**Pneumatic stopper cylinder for pallet conveyors**

**Who and why**
- We supply conveyor builders. They need a stop that halts pallets at a work station, then drops to let them pass.
- About 5,000 a year. Middle price: buyers compare quotes, but a jammed line costs them more than the stopper.

**Ratings**
- 32 mm bore, 25 mm stroke.
- Impact from the side on the raised stop: 3,270 N.
- Air: 6 bar usual, 10 bar at most. It must still drop at 1.2 bar with no pallet against it.
- At 6 bar it must drop while queued pallets press on it with 600 N.
- Up to 5 cycles a second, with no metallic knock at either end.

**Behaviour**
- One switched air line per stopper.
- If air or power fails, the stop must be up.
- Raised, it stands at least 18 mm above the fixed body. Lowered, it is level with the body or below it.

**Fit**
- Hangs under a conveyor plate up to 10 mm thick, with a 36 mm opening, its edges chamfered 0.5 mm. Fixed parts may rise 15 mm above the mounting face.
- Fixing points on the 32.5 mm square of ISO 21287, for M6 screws, M5 through-bolts or 9 mm centring sleeves.
- G1/8 air connections, all on one side.
- Customers add their own magnetic proximity switches, made for size 8 T-slots, on any other side.

**Limits**
- Below the plate: 55 x 55 mm and 90 mm long, without fittings.
- Mass: 550 g.

**Environment**
- 0 to 60 °C, with dust and fine chips on the plate and in the air.

**Design reasoning**

**What the brief asks of the structure**

The blow sets the structure. A pallet can strike near the tip, so I place the 3,270 N 1 mm below it. The air sets the other limit: it must overcome the friction that queued pallets cause. 

**Decisions**

1. **A spring raises the stop and air lowers it.** With air raising it, a burst hose would drop the stop. A double-acting cylinder needs a second line and pressure to stay up. So air enters at the front and pulls the piston in. The rear chamber breathes through a vent.

2. **A 20 mm rod.** It leaves π/4 x (32² - 20²) = 490 mm² for the air, or 294 N at 6 bar. A 25 mm rod would leave 313 mm² and 188 N, too little against queued pallets. A 16 mm rod would gain pull but bend (20/16)⁴ = 2.4 times as far, and load the bush on its edge.

3. **Two bearings, far apart.** A 15 mm bush sits in the front cover and a 5 mm guide ring on the piston, 30 mm apart between centres.
   - The blow acts 34 mm above the bush's middle. The ring takes 3,270 x 34/30 = 3.7 kN and the bush 7.0 kN. The bush's reaction moves toward its top edge, so the true forces should be nearer 3 and 6 kN.
   - Mean pressures are 7,000/(20 x 15) = 23 MPa on the bush and 3,700/(32 x 5) = 23 MPa on the ring.
   - The alternative is a longer bush alone. The length limit allows 25 mm. Its middle is then 39 mm below the blow, and the couple is 3,270 x 39/16.7 = 7.6 kN at each end, before the blow itself is added. It uses up the length and is loaded harder.
   - The ring has 0.05 mm of play in the barrel and 0.05 mm on the piston, both across the diameter, so the piston is held after 0.05 mm. The bush alone would let the piston move 0.04 x 30/15 = 0.08 mm.

4. **A collar through the plate.** It is 35 mm across and 11.5 mm high. The top 5 mm of the bush stand in it, which shortens the lever. Its sloping top rises above a 10 mm plate, so chips don't lie level with the mouth.

5. **The rod stands 21 mm out and sinks 4 mm below the mouth.** Standing 25 mm out it would end flush, but the lever would grow from 34 to 38 mm. The wiper therefore has two lips. The upper one cleans the rod. The rod's end sinks behind it and rises again along a taper, while the lower lip, 6.2 mm below the mouth, stays on the rod.

6. **Spring force between two limits.** The spring has 1.4 mm stainless wire, 21.5 mm mean diameter and six active coils, at 0.56 N/mm.
   - It gives 0.56 x 40.5 = 23 N with the rod out and 0.56 x 65.5 = 37 N with it in.
   - The first must lift about 0.2 kg and beat seal drag. The second must yield to 1.2 bar, which gives 59 N.
   - With the rod in it is 16.5 mm long, against at most about 12.6 mm with its coils closed. Its wire swings between about 500 and 800 MPa, so it is shot-peened.

7. **A one-piece piston on the ground rod.** It sits on 13.5 mm of the rod's running diameter, so the ring's side force doesn't bend the threaded tail. It also carries the seal and a magnet for the switches.

8. **Aluminium housing.** The steel rod alone weighs about π/4 x 2² x 6.6 cm³ x 7.7 = 160 g, and a steel housing would be nearly three times as heavy as aluminium.
   - The barrel is extruded with two T-slots on each of three sides; the ports take the fourth. The wall under the slots is about 1.5 mm, and 10 bar puts 1 x 16/1.5 = 11 MPa in it.
   - The covers are 47 mm square. That leaves 1 mm outside the 12.5 mm screw counterbores.

9. **A longer front spigot.** It takes the ring's force from the barrel. After the O-ring groove and the end chamfer, 1.5 mm of its 4 mm bears: 3,700/(1.5 x 32) = 77 MPa. At the rear cover's 3 mm only 0.5 mm would bear, at about 230 MPa, above the barrel's yield strength of about 215 MPa.

10. **Hollow cover screws.** The standard square has four corners, and both the covers and the customer need them. Two M9 x 1 screws hold each cover. Each has an M6 thread inside and passes an M5 bolt. The two plain corners take sleeves or bolts. Front and rear screws use opposite diagonals, so the barrel's ends are alike. Each port is offset toward a plain corner, because a screw beside it would break into its thread.

11. **Air passages.** A 2 mm drilling leads from the front port through the spigot. It leaves only 0.6 mm to the rod seal's groove, so the covers are wrought; a casting could be porous there. A slot across the spigot's face feeds both sides of the cushion ring that rests on it.

**Making, at 5,000 a year**

- Barrel: 6063-T6 extrusion, sawn, faced, fine-bored, tapped and anodised. Both ends are alike.
- Covers: slices of one 6061-T6 profile, turned, milled, drilled and anodised. The front bush seat and seal grooves are cut in one chucking.
- Rod: 420 stainless, turned, broached, induction-hardened and ground.
- Piston: 6061-T6, with its seat and grooves turned in one chucking.
- Collar screws: cold-headed 23MnB4, thread-rolled, drilled, tapped, hardened, tempered and plated.
- Wiper: moulded TPU. Vent: moulded acetal, with its thread cut afterwards. Cushion rings: die-cut rubber. Spring: coiled from spring-hard stainless wire, stress-relieved and shot-peened.
- Bought: bush, guide ring, U-cups, magnet, O-rings and piston nut. There are no cables inside; switches and hoses are the customer's.

**Assembly and service**

1. Grease the bore, the rod, the bush and the seals as they go in. Press the bush into the front cover. Fit the wiper from above, and the rod seal and O-ring from below.
2. Fit the piston seal from the front, and the magnet and guide ring from the rear. Put one cushion ring on the piston's pilot.
3. Put the other cushion ring and the small O-ring on the rod. Add the piston and tighten its nut against a 5 mm key in the rod's tail.
4. Enter the piston into the barrel from the front, then fit the front cover and its screws.
5. Insert the spring from behind, then fit the rear cover with its O-ring, its screws and the vent.

For service, the unit comes off the plate and an 8 mm key opens either cover.

**Check against the brief**

| Target | Verdict |
|---|---|
| 32 mm bore, 25 mm stroke | Met |
| 3,270 N impact | To be tested. Barrel stress beside the slots is estimated at 100 MPa, and the bush's top edge is loaded well above its mean until it beds in |
| 10 bar | Met in the barrel wall, at 11 MPa against a yield strength of about 215 MPa; leak test to follow |
| Drops at 1.2 bar | 59 - 37 = 22 N is left for seal drag; to be tested |
| Drops at 6 bar under 600 N | Missed at the worst friction. The bearings carry 3.27 x 600 = 1,960 N, and the pallet itself rubs on the rod with 600 N. With about 33 N for spring and seals, 294 N suffices only up to a mean friction of 261/2,560 = 0.10. Tight fits could need nearly 10 bar. A 16 mm rod would lift the limit only to (362 - 33)/2,560 = 0.13. Release waits for a drop test with tight fits at 10 bar, and for the buyer's answer: may stoppers that hold a queue get 10 bar, good for (490 - 33)/2,560 = 0.18, at the cost of a harder blow on the rear cushion ring? If not, the same pull at 6 bar takes a 38 mm bore, with 0.6 x π/4 x (38² - 20²) = 492 N, which would cut into the screws on the 32.5 mm square; the buyer would then have to allow a larger bore and square. The model still has the 32 mm bore and the 32.5 mm square |
| 5 cycles a second | To be tested; estimated at 15 ms down and 100 ms up, of 200 ms |
| No metallic knock | Rubber at both ends; to be tested at full speed. With the rod in, its tail clears the rear cover's boss by only 1 mm, so the squeeze of the 1.5 mm ring at 10 bar must be worked out first; if it reaches 1 mm, the tail must be shortened |
| One air line; up on failure | Met in layout, with an outside valve that vents when power fails; 23 N less 2 N of weight must beat seal drag, to be tested |
| Height raised and lowered | Met: 21 mm above, where 18 mm is asked, and 4 mm below |
| Plate and fixings | Met: 35 mm collar for the 36 mm opening, 11.5 mm high of the 15 mm allowed, whose 0.6 mm root fillet relies on the opening's chamfer; 32.5 mm square; M6 at two corners, 9 mm sleeves at the other two, M5 bolts at all four |
| G1/8 on one side; switches on the others | Met; switching points to be tested |
| 55 x 55 x 90 mm | Met: 47 x 47 x 80 mm |
| 550 g | Met: 499 g |
| 0 to 60 °C | Guide ring stays free: 3 mm of acetal grows 0.013 mm in 40 K, and the thickest ring has 0.05 mm of play. Seal drag when cold to be tested |
| Dust and chips | To be tested. The sunk rod leaves a 4 mm pocket that can catch chips. The vent's 0.45 mm holes let fine dust into the bore; if the seals wear from it, the vent needs a finer filter |
| Middle price | Not costed; quotes for 5,000 a year are needed before release |

The spring's fatigue life also needs a test, since its reserve is modest even when peened.

design.py (build123d, millimetres) builds the pieces and their assembly, and ends with product, the parts list, where each made piece names the folder of its shop programs. Its other words: bodies: what moves as one, the first standing still; joins: how the copies of a body hold; joints: a tree, each at 0 in the pose drawn; flexible: thin and springy; stops: copies that meet at the end of a range; springs: their two ends; order: each copy with the way it comes from, and how far; show: about six seconds of the product at work; stands: false if it is held, hung or bolted down; mounted: what a wall, door or bench holds; part_of: the larger machine; carries: the load of its use; yearly: how many are made in a year; spec: the ratings, loads, sizes and flows of such a product; drives: what moves each axis; tools: tool points with their payload.

FILE: design.py
"""Single-acting pneumatic stopper cylinder, at rest: a spring holds the rod out, air at the front port pulls it in."""

import math

from build123d import *


# Ratings
BORE, ROD_D, STROKE = 32, 20, 25
BAR_USUAL, BAR_MOST = 6, 10
CYCLES_A_SECOND = 5
IMPACT_N = 3270  # from the side, on the extended rod

# Edges
EDGE, LEAD_IN = 0.3, 0.5
ROOT_R = 0.4  # in turned shoulders
SEAL_LEAD_ANGLE = 30  # of every bore that a seal enters

# Extruded section of the barrel and the covers; the ports are on -Y
COVER_W, BARREL_W = 47, 46.6
FLANK_R, CREASE_R = 12, 0.8  # the side faces curve in toward the port face and the back
HOLE_PITCH = 32.5  # ISO 21287, 32 mm bore
SLOT_SIDES = (0, 90, 180)
SLOT_PITCH, SLOT_FLOOR = 9.3, 17.5
SLOT_MOUTH, SLOT_W, SLOT_ROOM = 5.3, 6.6, 3.7  # size 8 T-slot for proximity switches
SLOT_MOUTH_R, SLOT_R = 0.4, 0.3

# Barrel
BARREL_L = 51
BORE_LEAD_L = 0.8
CHANNEL_D, CHANNEL_DRILL_L, CHANNEL_THREAD_L = 7, 20, 17  # extruded small, then drilled true to the bore and tapped

# Covers
COVER_T = 14.5
SPIGOT_D, FRONT_SPIGOT_L, REAR_SPIGOT_L = BORE - 0.05, 4, 3  # the front one also takes the piston's side force from the barrel
CORD, CORD_GROOVE_W, CORD_GROOVE_DEPTH = 1, 1.5, 0.75  # O-rings, squeezed by a quarter
COVER_RING_BORE, ROD_RING_BORE = 30, 18
SPIGOT_GROOVE_AT = 0.7  # from the joint face
SCREW_SEAT_D = 12.5
SCREW_SEAT_DEPTH, SCREW_HOLE_D = 6.8, 9.2
SLEEVE_D = 9  # takes a 9 mm centring sleeve, or the head of an ISO 4762 M5 through-bolt
SLEEVE_DEPTH, BOLT_HOLE_D = 5, 5.5
PORT_D, PORT_PITCH, PORT_CORE_D = 9.73, 0.907, 8.8  # ISO 228 G1/8
PORT_MOUTH_D, PORT_OFFSET, PORT_FROM_END = 10.3, 6, 8
PORT_THREAD_L, PORT_DEPTH, DRILL_POINT = 9, 10.5, 140

# Front cover
COLLAR_D, COLLAR_H, COLLAR_SLOPE, COLLAR_ROOT_R, MOUTH_D = 35, 11.5, 15, 0.6, 24
MOUTH_L, BEAD_GROOVE_D, BEAD_GROOVE_W, WIPER_ROOM = 2.5, 25, 2, 6.5  # the wiper's seat, down from the mouth
BUSH_D, BUSH_L, BUSH_PRESS, BUSH_LEAD_L = 23, 15, 0.05, 1  # ISO 3547 wrapped bush in an H7 seat
LAND_D, LAND_T = 20.4, 1.5  # the bush stands on this land, and the rod seal's whole heel bears on it from below
SEAL_GROOVE_D, SEAL_GROOVE_W = 24, 3.2  # JIS B 2401 P20 groove
LEDGE_D, FUNNEL_L = 23, 3  # the rod seal is pushed heel first up the funnel, and snaps in behind the ledge
FEED_D, FEED_R, FEED_TURN = 2, 13.6, 18  # from the port's floor to the piston, turned from -Y toward the port
FEED_SLOT_DEPTH = 1  # leads the air to both sides of the cushion ring

# Rear cover
RECESS_D, RECESS_FLOOR = 24.5, 3.5  # room for the spring and the nut
BOSS_D, SPRING_FLOOR = 12.5, 1  # the spring's seat is sunk round a boss, so that its coils never close
BREATHER_D = 3
CENTRING_DEPTH = 2.1  # for a centring sleeve in the rear face

# Collar screw: hollow, so that it is also a mounting nut; set to 7 N m with thread locker
HEAD_D, HEAD_H = 11, 6.5
SOCKET_AF, SOCKET_MOUTH_D = 8.1, 9.6  # twelve points, for an 8 mm hexagon key; across flats as the socket of ISO 4762
SOCKET_DEPTH, SOCKET_CONE = 4, 30
SCREW_D, SCREW_PITCH, SCREW_L, SCREW_THREAD_L = 9, 1, 22, 17  # M9 x 1
SCREW_BLANK_D, SCREW_CORE_D = SCREW_D - 0.65 * SCREW_PITCH, SCREW_D - SCREW_PITCH
MOUNT_D, MOUNT_PITCH, MOUNT_CORE_D, MOUNT_DEPTH = 6, 1, 5.1, 16  # M6 of ISO 21287; the core passes an M5 bolt

# Rod
ROD_OUT = 21  # above the collar at rest, where the spring holds it; the stroke takes its top 4 below the mouth, still inside the wiper
ROD_PLAY = 0.04  # f7 in the bush
TIP_BLEND_R = 0.6  # ground between chamfer and shank, so that no edge meets the wiper
ROD_RING_AT, TAIL_L, RELIEF_D, RELIEF_W = 9, 17, 8.5, 2  # from the shoulder
NUT_D, NUT_PITCH, NUT_AF, NUT_H = 10, 1, 16, 10  # ISO 10513 M10 x 1, set to 10 N m above its prevailing torque
KEY_AF, KEY_DEPTH, KEY_MOUTH_D = 5.05, 7, 6  # ISO 4762 socket: a 5 mm hexagon key in the tail holds the rod while the nut is tightened
KEY_PILOT_D, KEY_PILOT_L = 5.1, 9

# Piston: one piece, on the rod's ground diameter. With its guide ring it is the rod's second bearing.
PISTON_D, PISTON_LAND, GROOVE_PLAY = 31.4, 1, 0.15
SEAT_PLAY, SEAT_L, SEAT_LEAD_L, TAIL_HOLE_D = 0.02, 13.5, 0.8, 10.5
NECK_D, PILOT_L = 19, 3  # the rod's neck and the piston's spring pilot each carry a cushion ring
CUP_BORE, CUP_H, CUP_GROOVE_W = 24, 3.25, 3.5  # piston seal
MAGNET_D, MAGNET_BORE, MAGNET_T = 31, 25, 3
GUIDE_PLAY, GUIDE_BORE, GUIDE_W = 0.05, 29, 5  # it meets the barrel before the rod can cock in the bush
GUIDE_ROOT_D = GUIDE_BORE - 0.05  # h8; the thickest ring still runs free in the anodised bore when hot
SPLIT_W = 1.2  # of the guide ring and the magnet
CUSHION_D, CUSHION_GRIP, CUSHION_T = 29, 0.4, 1.5

# Polyurethane seals of 85 Shore A, drawn free: each lip reaches into the face that it presses on, and bends into the hollow behind it
LIP_PRESS, PISTON_LIP_PRESS, LIP_T, LIP_ROOT_T, LIP_END = 0.2, 0.25, 0.5, 0.65, 0.4
HEEL_T, HEEL_PLAY, ROD_SEAL_H = 1.2, 0.15, 2.8

# Wiper
WIPER_SUNK = 0.5
WIPER_H, WIPER_BORE, WIPER_GRIP, BEAD_PLAY = 5.7, 20.7, 0.1, 0.1
GUTTER_D, GUTTER_W, GUTTER_DEPTH, SKIRT_D = 22.2, 0.4, 1.5, 22.4  # free the upper and the lower lip to bend
BLEED_W = 1.5  # a gap in the bead, so that no pressure builds up behind the wiper

# Spring
WIRE_D, COIL_D, COILS, SPRING_FREE_L = 1.4, 21.5, 6, 82
WIRE_SHEAR_MODULUS = 70000  # N/mm2, stainless wire

# Vent
VENT_SUNK, VENT_TURN = 1.5, 50
VENT_SLOT_L, VENT_SLOT_W = 6, 0.8
VENT_HOLE, VENT_HOLE_PITCH, VENT_FIRST_ROW, VENT_ROWS = 0.45, 0.85, 1, (5, 5, 3)
VENT_THREAD_L, VENT_NOSE_D = 6, 8.5  # the nose is tightened onto the port's floor
VENT_FACE_T, VENT_BORE, VENT_SLOT_DEPTH, VENT_DRAFT = 1.8, 6.6, 1, 0.5

# Places that follow from the sizes
CORNER = HOLE_PITCH / 2
SEAL_LEAD = math.tan(math.radians(SEAL_LEAD_ANGLE))
BORE_LEAD = BORE_LEAD_L * SEAL_LEAD
SOCKET_CONE_H = (SOCKET_MOUTH_D - SOCKET_AF) / 2 * math.tan(math.radians(SOCKET_CONE))
VENT_L = PORT_DEPTH + (PORT_CORE_D - VENT_NOSE_D) / 2 / math.tan(math.radians(DRILL_POINT / 2)) - VENT_SUNK
SCREW_CORNERS = [(-CORNER, CORNER), (CORNER, -CORNER)]  # seen from the outer face of either cover
PLAIN_CORNERS = [(-CORNER, -CORNER), (CORNER, CORNER)]
FEED_AT = (-FEED_R * math.sin(math.radians(FEED_TURN)), -FEED_R * math.cos(math.radians(FEED_TURN)))
COLLAR_TOP = COVER_T + COLLAR_H  # this and the next six: from the front cover's joint face
COLLAR_EDGE = COLLAR_TOP - (COLLAR_D - MOUTH_D) / 2 * math.tan(math.radians(COLLAR_SLOPE))
BEAD_TOP = COLLAR_TOP - MOUTH_L
BUSH_TOP = COLLAR_TOP - WIPER_ROOM
BUSH_FOOT = BUSH_TOP - BUSH_L
SEAL_TOP = BUSH_FOOT - LAND_T
SEAL_FLOOR = SEAL_TOP - SEAL_GROOVE_W
FUNNEL_D = LEDGE_D + 2 * FUNNEL_L * SEAL_LEAD
FRONT_Z = COVER_T + BARREL_L
BODY_L = FRONT_Z + COVER_T
SHANK_D = ROD_D - ROD_PLAY
SEAT_D = SHANK_D + SEAT_PLAY
PISTON_L = BARREL_L - FRONT_SPIGOT_L - REAR_SPIGOT_L - 2 * CUSHION_T - STROKE
GUIDE_Z = PISTON_LAND  # this and the next three: from the piston's rear face
MAGNET_Z = GUIDE_Z + GUIDE_W + GROOVE_PLAY + PISTON_LAND
CUP_Z = PISTON_L - PISTON_LAND - CUP_GROOVE_W
SEAT_Z = PISTON_L - SEAT_L
PISTON_GROOVES = [(GUIDE_Z, GUIDE_W + GROOVE_PLAY, GUIDE_ROOT_D), (MAGNET_Z, MAGNET_T + GROOVE_PLAY, MAGNET_BORE), (CUP_Z, CUP_GROOVE_W, CUP_BORE)]
ROD_GROOVES = [(ROD_RING_AT, CORD_GROOVE_W, SEAT_D - 2 * CORD_GROOVE_DEPTH), (SEAT_L, CUSHION_T, NECK_D), (-RELIEF_W, RELIEF_W, RELIEF_D)]
PISTON_AT = COVER_T + REAR_SPIGOT_L + CUSHION_T + STROKE
SHOULDER_AT = PISTON_AT + SEAT_Z
ROD_TOP = FRONT_Z + COLLAR_TOP + ROD_OUT
ROD_L = ROD_TOP - SHOULDER_AT
SPRING_L = PISTON_AT - CUSHION_T - SPRING_FLOOR
SPRING_RATE = WIRE_SHEAR_MODULUS * WIRE_D**4 / (8 * COIL_D**3 * COILS)
SPRING_MOST_N = SPRING_RATE * (SPRING_FREE_L - SPRING_L + STROKE)
N_PER_BAR = math.pi / 4 * (BORE**2 - ROD_D**2) / 10

UPWARD = (Align.CENTER, Align.CENTER, Align.MIN)
DOWNWARD = (Align.CENTER, Align.CENTER, Align.MAX)
TURNED_OVER = Rot(0, 180, 0)


def rim(part, d, z):
    """The circular edges of that diameter at that height."""
    circles = part.edges().filter_by(GeomType.CIRCLE)
    return [e for e in circles if abs(2 * e.radius - d) < 1e-4 and abs(e.arc_center.Z - z) < 1e-4]


def half_section(points):
    """A closed outline of (radius, height) points, to revolve about Z."""
    with BuildSketch(Plane.XZ) as outline:
        with BuildLine():
            Polyline(*points, close=True)
        make_face()
    return outline.sketch


def section(width):
    """The outline of the extrusion, with a pair of sensor slots on three sides."""
    half = width / 2
    with BuildSketch() as outline:
        RectangleRounded(width, HOLE_PITCH + 2 * FLANK_R, FLANK_R)
        Rectangle(width, width, mode=Mode.INTERSECT)
        fillet([v for v in outline.vertices() if abs(v.Y) > half - 0.01], CREASE_R)
        for side in SLOT_SIDES:
            with Locations(Rot(0, 0, side)), Locations((SLOT_FLOOR, -SLOT_PITCH / 2), (SLOT_FLOOR, SLOT_PITCH / 2)):
                Rectangle(SLOT_ROOM, SLOT_W, align=(Align.MIN, Align.CENTER), mode=Mode.SUBTRACT)
                Rectangle(half, SLOT_MOUTH, align=(Align.MIN, Align.CENTER), mode=Mode.SUBTRACT)
        in_slots = lambda: [v for v in outline.vertices() if min(abs(v.X), abs(v.Y)) < SLOT_PITCH]
        fillet([v for v in in_slots() if max(abs(v.X), abs(v.Y)) < half - 0.01], SLOT_R)
        fillet([v for v in in_slots() if max(abs(v.X), abs(v.Y)) > half - 0.01], SLOT_MOUTH_R)
    return outline.sketch


def groove(z, width, root_d):
    """What an outside groove takes away, from z upward."""
    return half_section([(root_d / 2, z), (BORE / 2, z), (BORE / 2, z + width), (root_d / 2, z + width)])


def spigot(length):
    """Centres a cover in the bore and carries its O-ring; the joint face is z = 0."""
    with BuildPart() as boss:
        Cylinder(SPIGOT_D / 2, length, align=UPWARD)
        chamfer(rim(boss, SPIGOT_D, length), EDGE)
        revolve(groove(SPIGOT_GROOVE_AT, CORD_GROOVE_W, BORE - 2 * CORD_GROOVE_DEPTH), Axis.Z, mode=Mode.SUBTRACT)
    return boss.part


def cover_holes():
    """The corner holes and the G1/8 port of either cover, below its outer face at z = 0."""
    core_r, mouth = PORT_CORE_D / 2, (PORT_MOUTH_D - PORT_D) / 2
    point = core_r / math.tan(math.radians(DRILL_POINT / 2))
    with BuildPart() as port:
        revolve(half_section([(0, 0), (PORT_MOUTH_D / 2, 0), (PORT_D / 2, -mouth), (PORT_D / 2, -PORT_THREAD_L),
                              (core_r, -PORT_THREAD_L), (core_r, -PORT_DEPTH), (0, -PORT_DEPTH - point)]), Axis.Z)
    with BuildPart() as holes:
        with Locations(*SCREW_CORNERS):
            Cylinder(SCREW_HOLE_D / 2, COVER_T, align=DOWNWARD)
            Cylinder(SCREW_SEAT_D / 2, SCREW_SEAT_DEPTH, align=DOWNWARD)
            Cylinder(SCREW_SEAT_D / 2, COLLAR_H, align=UPWARD)  # shaves a scallop off the collar
        with Locations(*PLAIN_CORNERS):
            Cylinder(BOLT_HOLE_D / 2, COVER_T, align=DOWNWARD)
            Cylinder(SLEEVE_D / 2, SLEEVE_DEPTH, align=DOWNWARD)
            Cone(SLEEVE_D / 2 - EDGE, SLEEVE_D / 2 + EDGE, 2 * EDGE, align=DOWNWARD)
        with Locations(Location((-PORT_OFFSET, -COVER_W / 2, -PORT_FROM_END), (90, 0, 0))):
            add(port.part)
    return holes.part


def make_barrel():
    with BuildPart() as barrel:
        extrude(section(BARREL_W), BARREL_L)
        Cylinder(BORE / 2, BARREL_L, align=UPWARD, mode=Mode.SUBTRACT)
        with Locations(*SCREW_CORNERS, *PLAIN_CORNERS):
            Cylinder(CHANNEL_D / 2, BARREL_L, align=UPWARD, mode=Mode.SUBTRACT)
        for end in (Pos(0, 0, BARREL_L), TURNED_OVER):
            with Locations(end):
                Cone(BORE / 2, BORE / 2 + BORE_LEAD, BORE_LEAD_L, align=DOWNWARD, mode=Mode.SUBTRACT)
                with Locations(*SCREW_CORNERS):
                    Cylinder(SCREW_CORE_D / 2, CHANNEL_DRILL_L, align=DOWNWARD, mode=Mode.SUBTRACT)
                    Cylinder(SCREW_D / 2, CHANNEL_THREAD_L, align=DOWNWARD, mode=Mode.SUBTRACT)
                    Cone(SCREW_D / 2 - EDGE, SCREW_D / 2 + EDGE, 2 * EDGE, align=DOWNWARD, mode=Mode.SUBTRACT)
    return barrel.part


def make_front_cover():
    """The joint face is z = 0 and the collar points up."""
    with BuildPart() as cover:
        revolve(half_section([(0, 0), (COVER_W, 0), (COVER_W, COVER_T), (COLLAR_D / 2, COVER_T), (COLLAR_D / 2, COLLAR_EDGE),
                              (MOUTH_D / 2, COLLAR_TOP), (0, COLLAR_TOP)]), Axis.Z)
        fillet(rim(cover, COLLAR_D, COVER_T), COLLAR_ROOT_R)
        extrude(section(COVER_W), COLLAR_TOP, mode=Mode.INTERSECT)
        with Locations(TURNED_OVER):
            add(spigot(FRONT_SPIGOT_L))
        # Funnel, ledge, seal groove, land, bush seat and mouth
        revolve(half_section([(0, -FRONT_SPIGOT_L), (FUNNEL_D / 2, -FRONT_SPIGOT_L), (LEDGE_D / 2, FUNNEL_L - FRONT_SPIGOT_L), (LEDGE_D / 2, SEAL_FLOOR),
                              (SEAL_GROOVE_D / 2, SEAL_FLOOR), (SEAL_GROOVE_D / 2, SEAL_TOP), (LAND_D / 2, SEAL_TOP), (LAND_D / 2, BUSH_FOOT),
                              (BUSH_D / 2, BUSH_FOOT), (BUSH_D / 2, BUSH_TOP), (MOUTH_D / 2, BUSH_TOP + BUSH_LEAD_L), (MOUTH_D / 2, COLLAR_TOP - LEAD_IN),
                              (MOUTH_D / 2 + LEAD_IN * SEAL_LEAD, COLLAR_TOP), (0, COLLAR_TOP)]), Axis.Z, mode=Mode.SUBTRACT)
        with Locations((0, 0, BEAD_TOP)):
            Cylinder(BEAD_GROOVE_D / 2, BEAD_GROOVE_W, align=DOWNWARD, mode=Mode.SUBTRACT)
        with Locations((0, 0, COVER_T)):
            add(cover_holes(), mode=Mode.SUBTRACT)
        # Air feed
        with Locations((*FEED_AT, -FRONT_SPIGOT_L)):
            Cylinder(FEED_D / 2, FRONT_SPIGOT_L + COVER_T - PORT_FROM_END, align=UPWARD, mode=Mode.SUBTRACT)
        with BuildSketch(Plane.XY.offset(-FRONT_SPIGOT_L)):
            with Locations(FEED_AT):
                Rectangle(FEED_R, FEED_D, rotation=90 - FEED_TURN)
        extrude(amount=FEED_SLOT_DEPTH, mode=Mode.SUBTRACT)
    return cover.part


def make_rear_cover():
    """The rear face is z = 0."""
    top = COVER_T + REAR_SPIGOT_L
    with BuildPart() as cover:
        extrude(section(COVER_W), COVER_T)
        with Locations((0, 0, COVER_T)):
            add(spigot(REAR_SPIGOT_L))
        with Locations((0, 0, SPRING_FLOOR)):
            Cylinder(RECESS_D / 2, top - SPRING_FLOOR, align=UPWARD, mode=Mode.SUBTRACT)
        Cylinder(BOSS_D / 2, RECESS_FLOOR, align=UPWARD)
        Cylinder(SLEEVE_D / 2, CENTRING_DEPTH, align=UPWARD, mode=Mode.SUBTRACT)
        chamfer(rim(cover, RECESS_D, top) + rim(cover, SLEEVE_D, 0), EDGE)
        with Locations(TURNED_OVER):  # so the rear screws take the other diagonal, clear of the port
            add(cover_holes(), mode=Mode.SUBTRACT)
        with BuildSketch(Plane.XZ):
            with Locations((PORT_OFFSET, PORT_FROM_END)):
                Circle(BREATHER_D / 2)
        extrude(amount=COVER_W / 2, mode=Mode.SUBTRACT)
    return cover.part


def socket_section():
    with BuildSketch() as socket:
        for turn in (0, 30):
            RegularPolygon(SOCKET_AF / 2, 6, major_radius=False, rotation=turn)
    return socket.sketch


def make_collar_screw():
    """The head bears on z = 0."""
    with BuildPart() as screw:
        Cylinder(HEAD_D / 2, HEAD_H, align=UPWARD)
        Cylinder(SCREW_BLANK_D / 2, SCREW_L, align=DOWNWARD)
        with Locations((0, 0, -SCREW_L)):
            Cylinder(SCREW_D / 2, SCREW_THREAD_L, align=UPWARD)
        chamfer(rim(screw, SCREW_D, -SCREW_L), (SCREW_D - SCREW_BLANK_D) / 2 + LEAD_IN)
        fillet(rim(screw, HEAD_D, HEAD_H) + rim(screw, SCREW_BLANK_D, 0), EDGE)
        with BuildSketch(Plane.XY.offset(HEAD_H)):
            add(socket_section())
        extrude(amount=-SOCKET_DEPTH, mode=Mode.SUBTRACT)
        with Locations((0, 0, HEAD_H)):
            Cone(SOCKET_AF / 2, SOCKET_MOUTH_D / 2, SOCKET_CONE_H, align=DOWNWARD, mode=Mode.SUBTRACT)
            Cylinder(MOUNT_D / 2, MOUNT_DEPTH, align=DOWNWARD, mode=Mode.SUBTRACT)
            Cylinder(MOUNT_CORE_D / 2, HEAD_H + SCREW_L, align=DOWNWARD, mode=Mode.SUBTRACT)
    return screw.part


def make_rod():
    """The shoulder is z = 0."""
    with BuildPart() as rod:
        Cylinder(SHANK_D / 2, ROD_L, align=UPWARD)
        Cylinder(NUT_D / 2, TAIL_L, align=DOWNWARD)
        chamfer(rim(rod, SHANK_D, ROD_L) + rim(rod, SHANK_D, 0), LEAD_IN)
        chamfer(rim(rod, NUT_D, -TAIL_L), (NUT_D - RELIEF_D) / 2)
        fillet(rim(rod, SHANK_D, ROD_L - LEAD_IN), TIP_BLEND_R)
        for sizes in ROD_GROOVES:
            revolve(groove(*sizes), Axis.Z, mode=Mode.SUBTRACT)
        # Key socket
        point = KEY_PILOT_D / 2 / math.tan(math.radians(DRILL_POINT / 2))
        with Locations((0, 0, -TAIL_L)):
            Cylinder(KEY_PILOT_D / 2, KEY_PILOT_L, align=UPWARD, mode=Mode.SUBTRACT)
            Cone(KEY_MOUTH_D / 2, 0, KEY_MOUTH_D / 2, align=UPWARD, mode=Mode.SUBTRACT)
        with Locations((0, 0, KEY_PILOT_L - TAIL_L)):
            Cone(KEY_PILOT_D / 2, 0, point, align=UPWARD, mode=Mode.SUBTRACT)
        with BuildSketch(Plane.XY.offset(-TAIL_L)):
            RegularPolygon(KEY_AF / 2, 6, major_radius=False)
        extrude(amount=KEY_DEPTH, mode=Mode.SUBTRACT)
    return rod.part


def make_piston():
    """The rear face is z = 0. The nut clamps the pilot and the seat's floor against the rod's shoulder."""
    with BuildPart() as piston:
        Cylinder(PISTON_D / 2, PISTON_L, align=UPWARD)
        Cylinder(NECK_D / 2, PILOT_L, align=DOWNWARD)
        with Locations((0, 0, PISTON_L)):
            Cylinder(TAIL_HOLE_D / 2, PISTON_L + PILOT_L, align=DOWNWARD, mode=Mode.SUBTRACT)
            Cylinder(SEAT_D / 2, SEAT_L, align=DOWNWARD, mode=Mode.SUBTRACT)
            Cone(SEAT_D / 2, SEAT_D / 2 + SEAT_LEAD_L * SEAL_LEAD, SEAT_LEAD_L, align=DOWNWARD, mode=Mode.SUBTRACT)
        chamfer(rim(piston, PISTON_D, PISTON_L) + rim(piston, PISTON_D, 0) + rim(piston, TAIL_HOLE_D, SEAT_Z), EDGE)
        chamfer(rim(piston, NECK_D, -PILOT_L), LEAD_IN)
        for sizes in PISTON_GROOVES:
            revolve(groove(*sizes), Axis.Z, mode=Mode.SUBTRACT)
    return piston.part


def plain_ring(outer_d, bore, height):
    with BuildPart() as ring:
        with BuildSketch():
            Circle(outer_d / 2)
            Circle(bore / 2, mode=Mode.SUBTRACT)
        extrude(amount=height)
    return ring.part


def split_ring(outer_d, bore, height):
    """It springs into its groove on the piston."""
    with BuildPart() as ring:
        add(plain_ring(outer_d, bore, height))
        Box(outer_d, SPLIT_W, height, align=(Align.MAX, Align.CENTER, Align.MIN), mode=Mode.SUBTRACT)
    return ring.part


def make_magnet():
    return split_ring(MAGNET_D, MAGNET_BORE, MAGNET_T)


def make_guide_ring():
    return split_ring(BORE - GUIDE_PLAY, GUIDE_BORE, GUIDE_W)


def make_cushion_ring():
    return plain_ring(CUSHION_D, NECK_D - CUSHION_GRIP, CUSHION_T)


def make_spring():
    return plain_ring(COIL_D + WIRE_D, COIL_D - WIRE_D, SPRING_L)


def make_guide_bush():
    with BuildPart() as bush:
        add(plain_ring(BUSH_D + BUSH_PRESS, ROD_D, BUSH_L))
        chamfer(rim(bush, BUSH_D + BUSH_PRESS, 0) + rim(bush, BUSH_D + BUSH_PRESS, BUSH_L), LEAD_IN)
        chamfer(rim(bush, ROD_D, 0) + rim(bush, ROD_D, BUSH_L), EDGE)
    return bush.part


def u_cup(bore, outer_d, height, press):
    """The heel is z = 0, and the cup opens upward."""
    def lip(r, out):
        return [(r - out * HEEL_PLAY, 0), (r - out * HEEL_PLAY, HEEL_T), (r + out * press, height - LIP_END), (r, height),
                (r - out * LIP_T, height), (r - out * (HEEL_PLAY + LIP_ROOT_T), HEEL_T)]
    with BuildPart() as seal:
        revolve(half_section(lip(outer_d / 2, 1) + lip(bore / 2, -1)[::-1]), Axis.Z)
    return seal.part


def make_piston_seal():
    return u_cup(CUP_BORE, BORE, CUP_H, PISTON_LIP_PRESS)


def make_rod_seal():
    return u_cup(ROD_D, SEAL_GROOVE_D, ROD_SEAL_H, LIP_PRESS)


def make_wiper():
    """No air pressure reaches it. The upper lip wipes all of the rod that has stood out; the rod's end then sinks into the gentle taper
    behind that lip and rises along it again, while the lower lip never leaves the rod. The top of the bead is z = 0."""
    edge_r, rim_r, bead_r = ROD_D / 2 - LIP_PRESS, (MOUTH_D + WIPER_GRIP) / 2, (BEAD_GROOVE_D - BEAD_PLAY) / 2
    top, under = MOUTH_L - WIPER_SUNK, BEAD_PLAY - BEAD_GROOVE_W
    foot, floor = top - WIPER_H, top - GUTTER_DEPTH
    upper_lip = [(WIPER_BORE / 2, 0), (edge_r, top), (edge_r + LIP_T, top), ((GUTTER_D - GUTTER_W) / 2, floor)]
    outer_rim = [((GUTTER_D + GUTTER_W) / 2, floor), (rim_r - LIP_T, top), (rim_r, top), (rim_r, 0)]
    bead = [(bead_r, 0), (bead_r, under + LEAD_IN), (MOUTH_D / 2, under)]
    lower_lip = [(SKIRT_D / 2, under), (edge_r + LIP_T, foot), (edge_r, foot), (WIPER_BORE / 2, under)]
    with BuildPart() as wiper:
        revolve(half_section(upper_lip + outer_rim + bead + lower_lip), Axis.Z)
        with Locations((0, MOUTH_D / 2 - BEAD_PLAY, 0)):
            Box(BLEED_W, BLEED_W, BEAD_GROOVE_W, align=(Align.CENTER, Align.MIN, Align.MAX), mode=Mode.SUBTRACT)
    return wiper.part


def vent_hollows(length):
    """The cup's inside, the holes through its face, and a screwdriver slot along X."""
    depth = length - VENT_FACE_T
    with BuildPart() as hollows:
        with Locations((0, 0, -VENT_FACE_T)):
            Cone(VENT_BORE / 2 + depth * math.tan(math.radians(VENT_DRAFT)), VENT_BORE / 2, depth, align=DOWNWARD)
        fillet(rim(hollows, VENT_BORE, -VENT_FACE_T), EDGE)
        Box(VENT_SLOT_L, VENT_SLOT_W, VENT_SLOT_DEPTH, align=DOWNWARD)
        with BuildSketch():
            for row, count in enumerate(VENT_ROWS):
                y = VENT_FIRST_ROW + row * VENT_HOLE_PITCH
                with Locations((0, y), (0, -y)), GridLocations(VENT_HOLE_PITCH, 0, count, 1):
                    Rectangle(VENT_HOLE, VENT_HOLE)
        extrude(amount=-VENT_FACE_T - EDGE)
    return hollows.part


def make_vent():
    """A G1/8 cup with its perforated face at z = 0."""
    with BuildPart() as vent:
        Cylinder(PORT_D / 2, VENT_THREAD_L, align=DOWNWARD)
        Cylinder(VENT_NOSE_D / 2, VENT_L, align=DOWNWARD)
        chamfer(rim(vent, PORT_D, -VENT_THREAD_L), LEAD_IN)
        chamfer(rim(vent, PORT_D, 0), EDGE)
        add(vent_hollows(VENT_L), mode=Mode.SUBTRACT)
    return vent.part


def o_ring(bore):
    with BuildPart() as ring:
        Torus((bore + CORD) / 2, CORD / 2)
    return ring.part


def make_cover_o_ring():
    return o_ring(COVER_RING_BORE)


def make_rod_o_ring():
    return o_ring(ROD_RING_BORE)


def make_piston_nut():
    with BuildPart() as nut:
        with BuildSketch():
            RegularPolygon(NUT_AF / 2, 6, major_radius=False)
            Circle(NUT_D / 2, mode=Mode.SUBTRACT)
        extrude(amount=NUT_H)
        revolve(half_section([(0, 0), (NUT_AF / 2, 0), (NUT_AF / 2 + NUT_H / 2, NUT_H / 2), (NUT_AF / 2, NUT_H), (0, NUT_H)]), Axis.Z, mode=Mode.INTERSECT)
    return nut.part


if __name__ == "__main__":
    screw, cushion, cover_ring = make_collar_screw(), make_cushion_ring(), make_cover_o_ring()
    outer_faces = [Pos(0, 0, BODY_L), TURNED_OVER]
    joint_faces = [Pos(0, 0, FRONT_Z) * TURNED_OVER, Pos(0, 0, COVER_T)]
    piston_faces = [Pos(0, 0, PISTON_AT + PISTON_L), Pos(0, 0, PISTON_AT) * TURNED_OVER]
    assembly = Compound(children=[
        Location((0, 0, 0)) * make_rear_cover(),  # Rear cover-1
        Location((0, 0, COVER_T)) * make_barrel(),  # Barrel-1
        Location((0, 0, FRONT_Z)) * make_front_cover(),  # Front cover-1
        *[face * Pos(x, y, -SCREW_SEAT_DEPTH) * screw for face in outer_faces for x, y in SCREW_CORNERS],  # Collar screw
        *[face * Pos(0, 0, SPIGOT_GROOVE_AT + CORD_GROOVE_W / 2) * cover_ring for face in joint_faces],  # Cover O-ring
        Location((0, 0, FRONT_Z + BUSH_FOOT)) * make_guide_bush(),  # Guide bush-1
        Location((0, 0, FRONT_Z + SEAL_TOP), (0, 180, 0)) * make_rod_seal(),  # Rod seal-1
        Location((0, 0, FRONT_Z + BEAD_TOP)) * make_wiper(),  # Wiper-1
        Location((PORT_OFFSET, VENT_SUNK - COVER_W / 2, PORT_FROM_END), (90, 0, VENT_TURN)) * make_vent(),  # Vent-1
        Location((0, 0, SPRING_FLOOR)) * make_spring(),  # Spring-1
        Location((0, 0, SHOULDER_AT)) * make_rod(),  # Rod-1
        Location((0, 0, SHOULDER_AT + ROD_RING_AT + CORD_GROOVE_W / 2)) * make_rod_o_ring(),  # Rod O-ring-1
        Location((0, 0, PISTON_AT)) * make_piston(),  # Piston-1
        *[face * cushion for face in piston_faces],  # Cushion ring
        Location((0, 0, PISTON_AT + CUP_Z)) * make_piston_seal(),  # Piston seal-1
        Location((0, 0, PISTON_AT + MAGNET_Z + GROOVE_PLAY / 2)) * make_magnet(),  # Magnet-1
        Location((0, 0, PISTON_AT + GUIDE_Z + GROOVE_PLAY / 2)) * make_guide_ring(),  # Guide ring-1
        Location((0, 0, PISTON_AT - PILOT_L - NUT_H)) * make_piston_nut(),  # Piston nut-1
    ])


def thread(male, d, pitch, start, end):
    return {"male": male, "d": d, "pitch": pitch, "from": list(start), "to": list(end)}


def port_thread(x, z):
    return thread(False, PORT_D, PORT_PITCH, (x, -COVER_W / 2, z), (x, PORT_THREAD_L - COVER_W / 2, z))


def put(copies, way, travel):
    return {"put": copies, "from": way, "travel": travel}


ABOVE, BELOW = [0, 0, 1], [0, 0, -1]
OUT, IN = 0, -STROKE

product = {
    "name": "Pneumatic stopper cylinder, 32 mm bore, 25 mm stroke",
    "yearly": 5000,
    "pieces": {
        "Barrel": {"folder": "barrel", "material": "aluminium 6063-T6", "finish": "#e2e3e3 anodised aluminium",
                   "threads": [thread(False, SCREW_D, SCREW_PITCH, (x, y, BARREL_L), (x, y, BARREL_L - CHANNEL_THREAD_L)) for x, y in SCREW_CORNERS]
                   + [thread(False, SCREW_D, SCREW_PITCH, (x, y, 0), (x, y, CHANNEL_THREAD_L)) for x, y in PLAIN_CORNERS]},
        "Front cover": {"folder": "front_cover", "material": "aluminium 6061-T6", "finish": "#c2c4c4 anodised aluminium",
                        "threads": [port_thread(-PORT_OFFSET, COVER_T - PORT_FROM_END)]},
        "Rear cover": {"folder": "rear_cover", "material": "aluminium 6061-T6", "finish": "#c2c4c4 anodised aluminium",
                       "threads": [port_thread(PORT_OFFSET, PORT_FROM_END)]},
        "Collar screw": {"folder": "collar_screw", "material": "bolt steel 23MnB4", "finish": "zinc steel",
                         "threads": [thread(True, SCREW_D, SCREW_PITCH, (0, 0, SCREW_THREAD_L - SCREW_L), (0, 0, -SCREW_L)),
                                     thread(False, MOUNT_D, MOUNT_PITCH, (0, 0, HEAD_H - SOCKET_DEPTH), (0, 0, HEAD_H - MOUNT_DEPTH))]},
        "Rod": {"folder": "rod", "material": "stainless steel 420", "finish": "stainless steel",
                "threads": [thread(True, NUT_D, NUT_PITCH, (0, 0, -RELIEF_W), (0, 0, -TAIL_L))]},
        "Piston": {"folder": "piston", "material": "aluminium 6061-T6", "finish": "aluminium"},
        "Wiper": {"folder": "wiper", "material": "TPU", "finish": "black rubber"},
        "Cushion ring": {"folder": "cushion_ring", "material": "rubber", "finish": "black rubber"},
        "Vent": {"folder": "vent", "material": "acetal (POM)", "finish": "#0080c8 plastic",
                 "threads": [thread(True, PORT_D, PORT_PITCH, (0, 0, 0), (0, 0, -VENT_THREAD_L))]},
        "Spring": {"folder": "spring", "material": "stainless steel 304", "finish": "stainless steel"},
        "Guide bush": {"bought": f"plain bush ISO 3547 {ROD_D} x {BUSH_D} x {BUSH_L}, steel-backed, bronze and PTFE lining",
                       "material": "steel", "finish": "bronze", "grams": 11},
        "Guide ring": {"bought": f"piston guide ring {BORE} x {GUIDE_BORE} x {GUIDE_W}, split, wall 1.5 -0.05, acetal with PTFE",
                       "material": "acetal (POM)", "finish": "white plastic", "flexible": True},
        "Piston seal": {"bought": f"pneumatic U-cup piston seal {BORE} x {CUP_BORE} x {CUP_H}, polyurethane 85 Shore A", "material": "TPU", "finish": "black rubber"},
        "Rod seal": {"bought": f"pneumatic U-cup rod seal {ROD_D} x {SEAL_GROOVE_D} x {ROD_SEAL_H}, polyurethane 85 Shore A", "material": "TPU", "finish": "black rubber"},
        "Magnet": {"bought": f"piston magnet ring {MAGNET_D} x {MAGNET_BORE} x {MAGNET_T}, split, rubber-bonded neodymium, axial",
                   "material": "rubber NBR", "finish": "dark grey plastic", "grams": 4},
        "Cover O-ring": {"bought": f"ORING {COVER_RING_BORE}x{CORD}", "material": "rubber NBR"},
        "Rod O-ring": {"bought": f"ORING {ROD_RING_BORE}x{CORD}", "material": "rubber NBR"},
        "Piston nut": {"bought": "all-metal prevailing torque nut ISO 10513 M10 x 1, class 8", "material": "steel", "finish": "zinc steel", "grams": 11,
                       "threads": [thread(False, NUT_D, NUT_PITCH, (0, 0, 0), (0, 0, NUT_H))]},
    },
    "bodies": {
        "housing": ["Barrel-1", "Front cover-1", "Rear cover-1"],
        "rod": ["Rod-1", "Rod O-ring-1", "Piston-1", "Cushion ring-1", "Cushion ring-2", "Piston seal-1", "Magnet-1", "Guide ring-1", "Piston nut-1"],
    },
    "joins": [
        ["Guide bush-1", "Front cover-1", "press"],
        ["Rod seal-1", "Front cover-1", "snap"],
        ["Wiper-1", "Front cover-1", "snap"],
        ["Cushion ring-1", "Rod-1", "snap"],
        ["Cushion ring-2", "Piston-1", "press"],
        ["Piston seal-1", "Piston-1", "snap"],
        ["Magnet-1", "Piston-1", "snap"],
        ["Guide ring-1", "Piston-1", "snap"],
    ],
    # The round rod is free to spin; only its stroke is driven.
    "joints": [{"name": "rod", "type": "turn-slide", "on": "housing", "moves": "rod", "at": [0, 0, BODY_L], "axis": [0, 0, 1], "range": {"slide": [IN, OUT]}}],
    "stops": [{"joint": "rod.slide", "at": OUT, "between": ["Cushion ring-1", "Front cover-1"]},
              {"joint": "rod.slide", "at": IN, "between": ["Cushion ring-2", "Rear cover-1"]}],
    "springs": [{"copy": "Spring-1", "from": ["housing", [0, 0, SPRING_FLOOR]], "to": ["rod", [0, 0, SPRING_FLOOR + SPRING_L]]}],
    # Supply: compressed air at 1.2 to 10 bar, from an outside 3/2 valve to the front G1/8 port. The rear chamber breathes through the vent.
    # The cylinder has no cables or boards; proximity switches in the slots, which are accessories, sense the magnet.
    # The ratings are the pull at 6 and 10 bar, less the spring and before seal drag; outward only the spring pushes, with 23 to 37 N
    "drives": [{"joint": "rod.slide", "by": ["Barrel-1", "Piston seal-1"], "rated": round(BAR_USUAL * N_PER_BAR - SPRING_MOST_N),
                "peak": round(BAR_MOST * N_PER_BAR - SPRING_MOST_N), "speed": 2 * STROKE * CYCLES_A_SECOND, "brake": False}],
    "tools": [{"on": "Rod-1", "at": [0, 0, ROD_TOP], "payload_kg": 0}],  # it lifts nothing: the pallet strikes it from the side
    # The pallet's blow presses the bush with about 6 kN and the guide ring with 3 kN; it is taken as a steady force
    "carries": [{"on": ["Rod-1"], "newtons": IMPACT_N, "way": [1, 0, 0]}],
    "stands": False,  # it is bolted under the conveyor's plate
    "mounted": ["Front cover-1"],
    "part_of": "pallet conveyor",
    # The bore, the rod, the bush and all seals are greased for life with lithium-soap pneumatic grease as they go in.
    "order": [
        {"group": "head", "steps": [
            {"put": ["Front cover-1"]},
            put(["Guide bush-1"], ABOVE, 30),
            put(["Wiper-1"], ABOVE, 10),
            put(["Rod seal-1"], BELOW, 10),
            put(["Cover O-ring-1"], BELOW, 10)]},
        {"group": "foot", "steps": [
            {"put": ["Rear cover-1"]},
            put(["Cover O-ring-2"], ABOVE, 10)]},
        {"group": "piston", "steps": [
            {"put": ["Piston-1"]},
            put(["Piston seal-1"], ABOVE, 10),
            put(["Magnet-1"], BELOW, 15),
            put(["Guide ring-1"], BELOW, 10),
            put(["Cushion ring-2"], BELOW, 10)]},
        {"group": "plunger", "steps": [
            {"put": ["Rod-1"]},
            put(["Cushion ring-1"], BELOW, 35),
            put(["Rod O-ring-1"], BELOW, 30),
            put(["@piston"], BELOW, 35),
            put(["Piston nut-1"], BELOW, 15)]},
        {"put": ["Barrel-1"]},
        put(["@plunger"], ABOVE, 40),
        put(["@head"], ABOVE, 60),
        put(["Collar screw-1", "Collar screw-2"], ABOVE, 45),
        put(["Spring-1"], BELOW, 30),
        put(["@foot"], BELOW, 20),
        put(["Collar screw-3", "Collar screw-4"], BELOW, 35),
        put(["Vent-1"], [0, -1, 0], 15),
    ],
    "show": [
        {"move": {"rod.turn": 30}, "seconds": 1},
        {"move": {"rod.slide": IN}, "seconds": 0.7},
        {"move": {"rod.slide": IN}, "seconds": 0.7},
        {"move": {"rod.slide": OUT}, "seconds": 0.7},
        {"move": {"rod.turn": 60}, "seconds": 0.8},
        {"move": {"rod.slide": IN}, "seconds": 0.6},
        {"move": {"rod.slide": IN}, "seconds": 0.6},
        {"move": {"rod.slide": OUT}, "seconds": 0.6},
    ],
    "spec": {
        "size": [COVER_W, COVER_W, ROD_TOP],
        "grams": 499,
        "mates": [["Front cover-1", "G1/8"], ["Rear cover-1", "G1/8"], ["Collar screw-1", "M6"], ["Front cover-1", f"holes {HOLE_PITCH}"]],
        "loads": [{"on": "Rod-1", "newtons": IMPACT_N, "way": [1, 0, 0], "at": [-ROD_D / 2, 0, ROD_TOP - 1]}, {"in": "Barrel-1", "bar": BAR_MOST}],
        "flows": [
            {"of": "air", "bar": BAR_MOST, "in": [-PORT_OFFSET, 2 - COVER_W / 2, BODY_L - PORT_FROM_END],
             "out": [0, (CUSHION_D + BORE) / 4, FRONT_Z - FRONT_SPIGOT_L - CUSHION_T / 2], "bore": FEED_D},
            {"of": "air", "bar": 0, "in": [0, 0, PORT_FROM_END], "out": [PORT_OFFSET, VENT_SUNK / 2 - COVER_W / 2, PORT_FROM_END]}],
    },
}
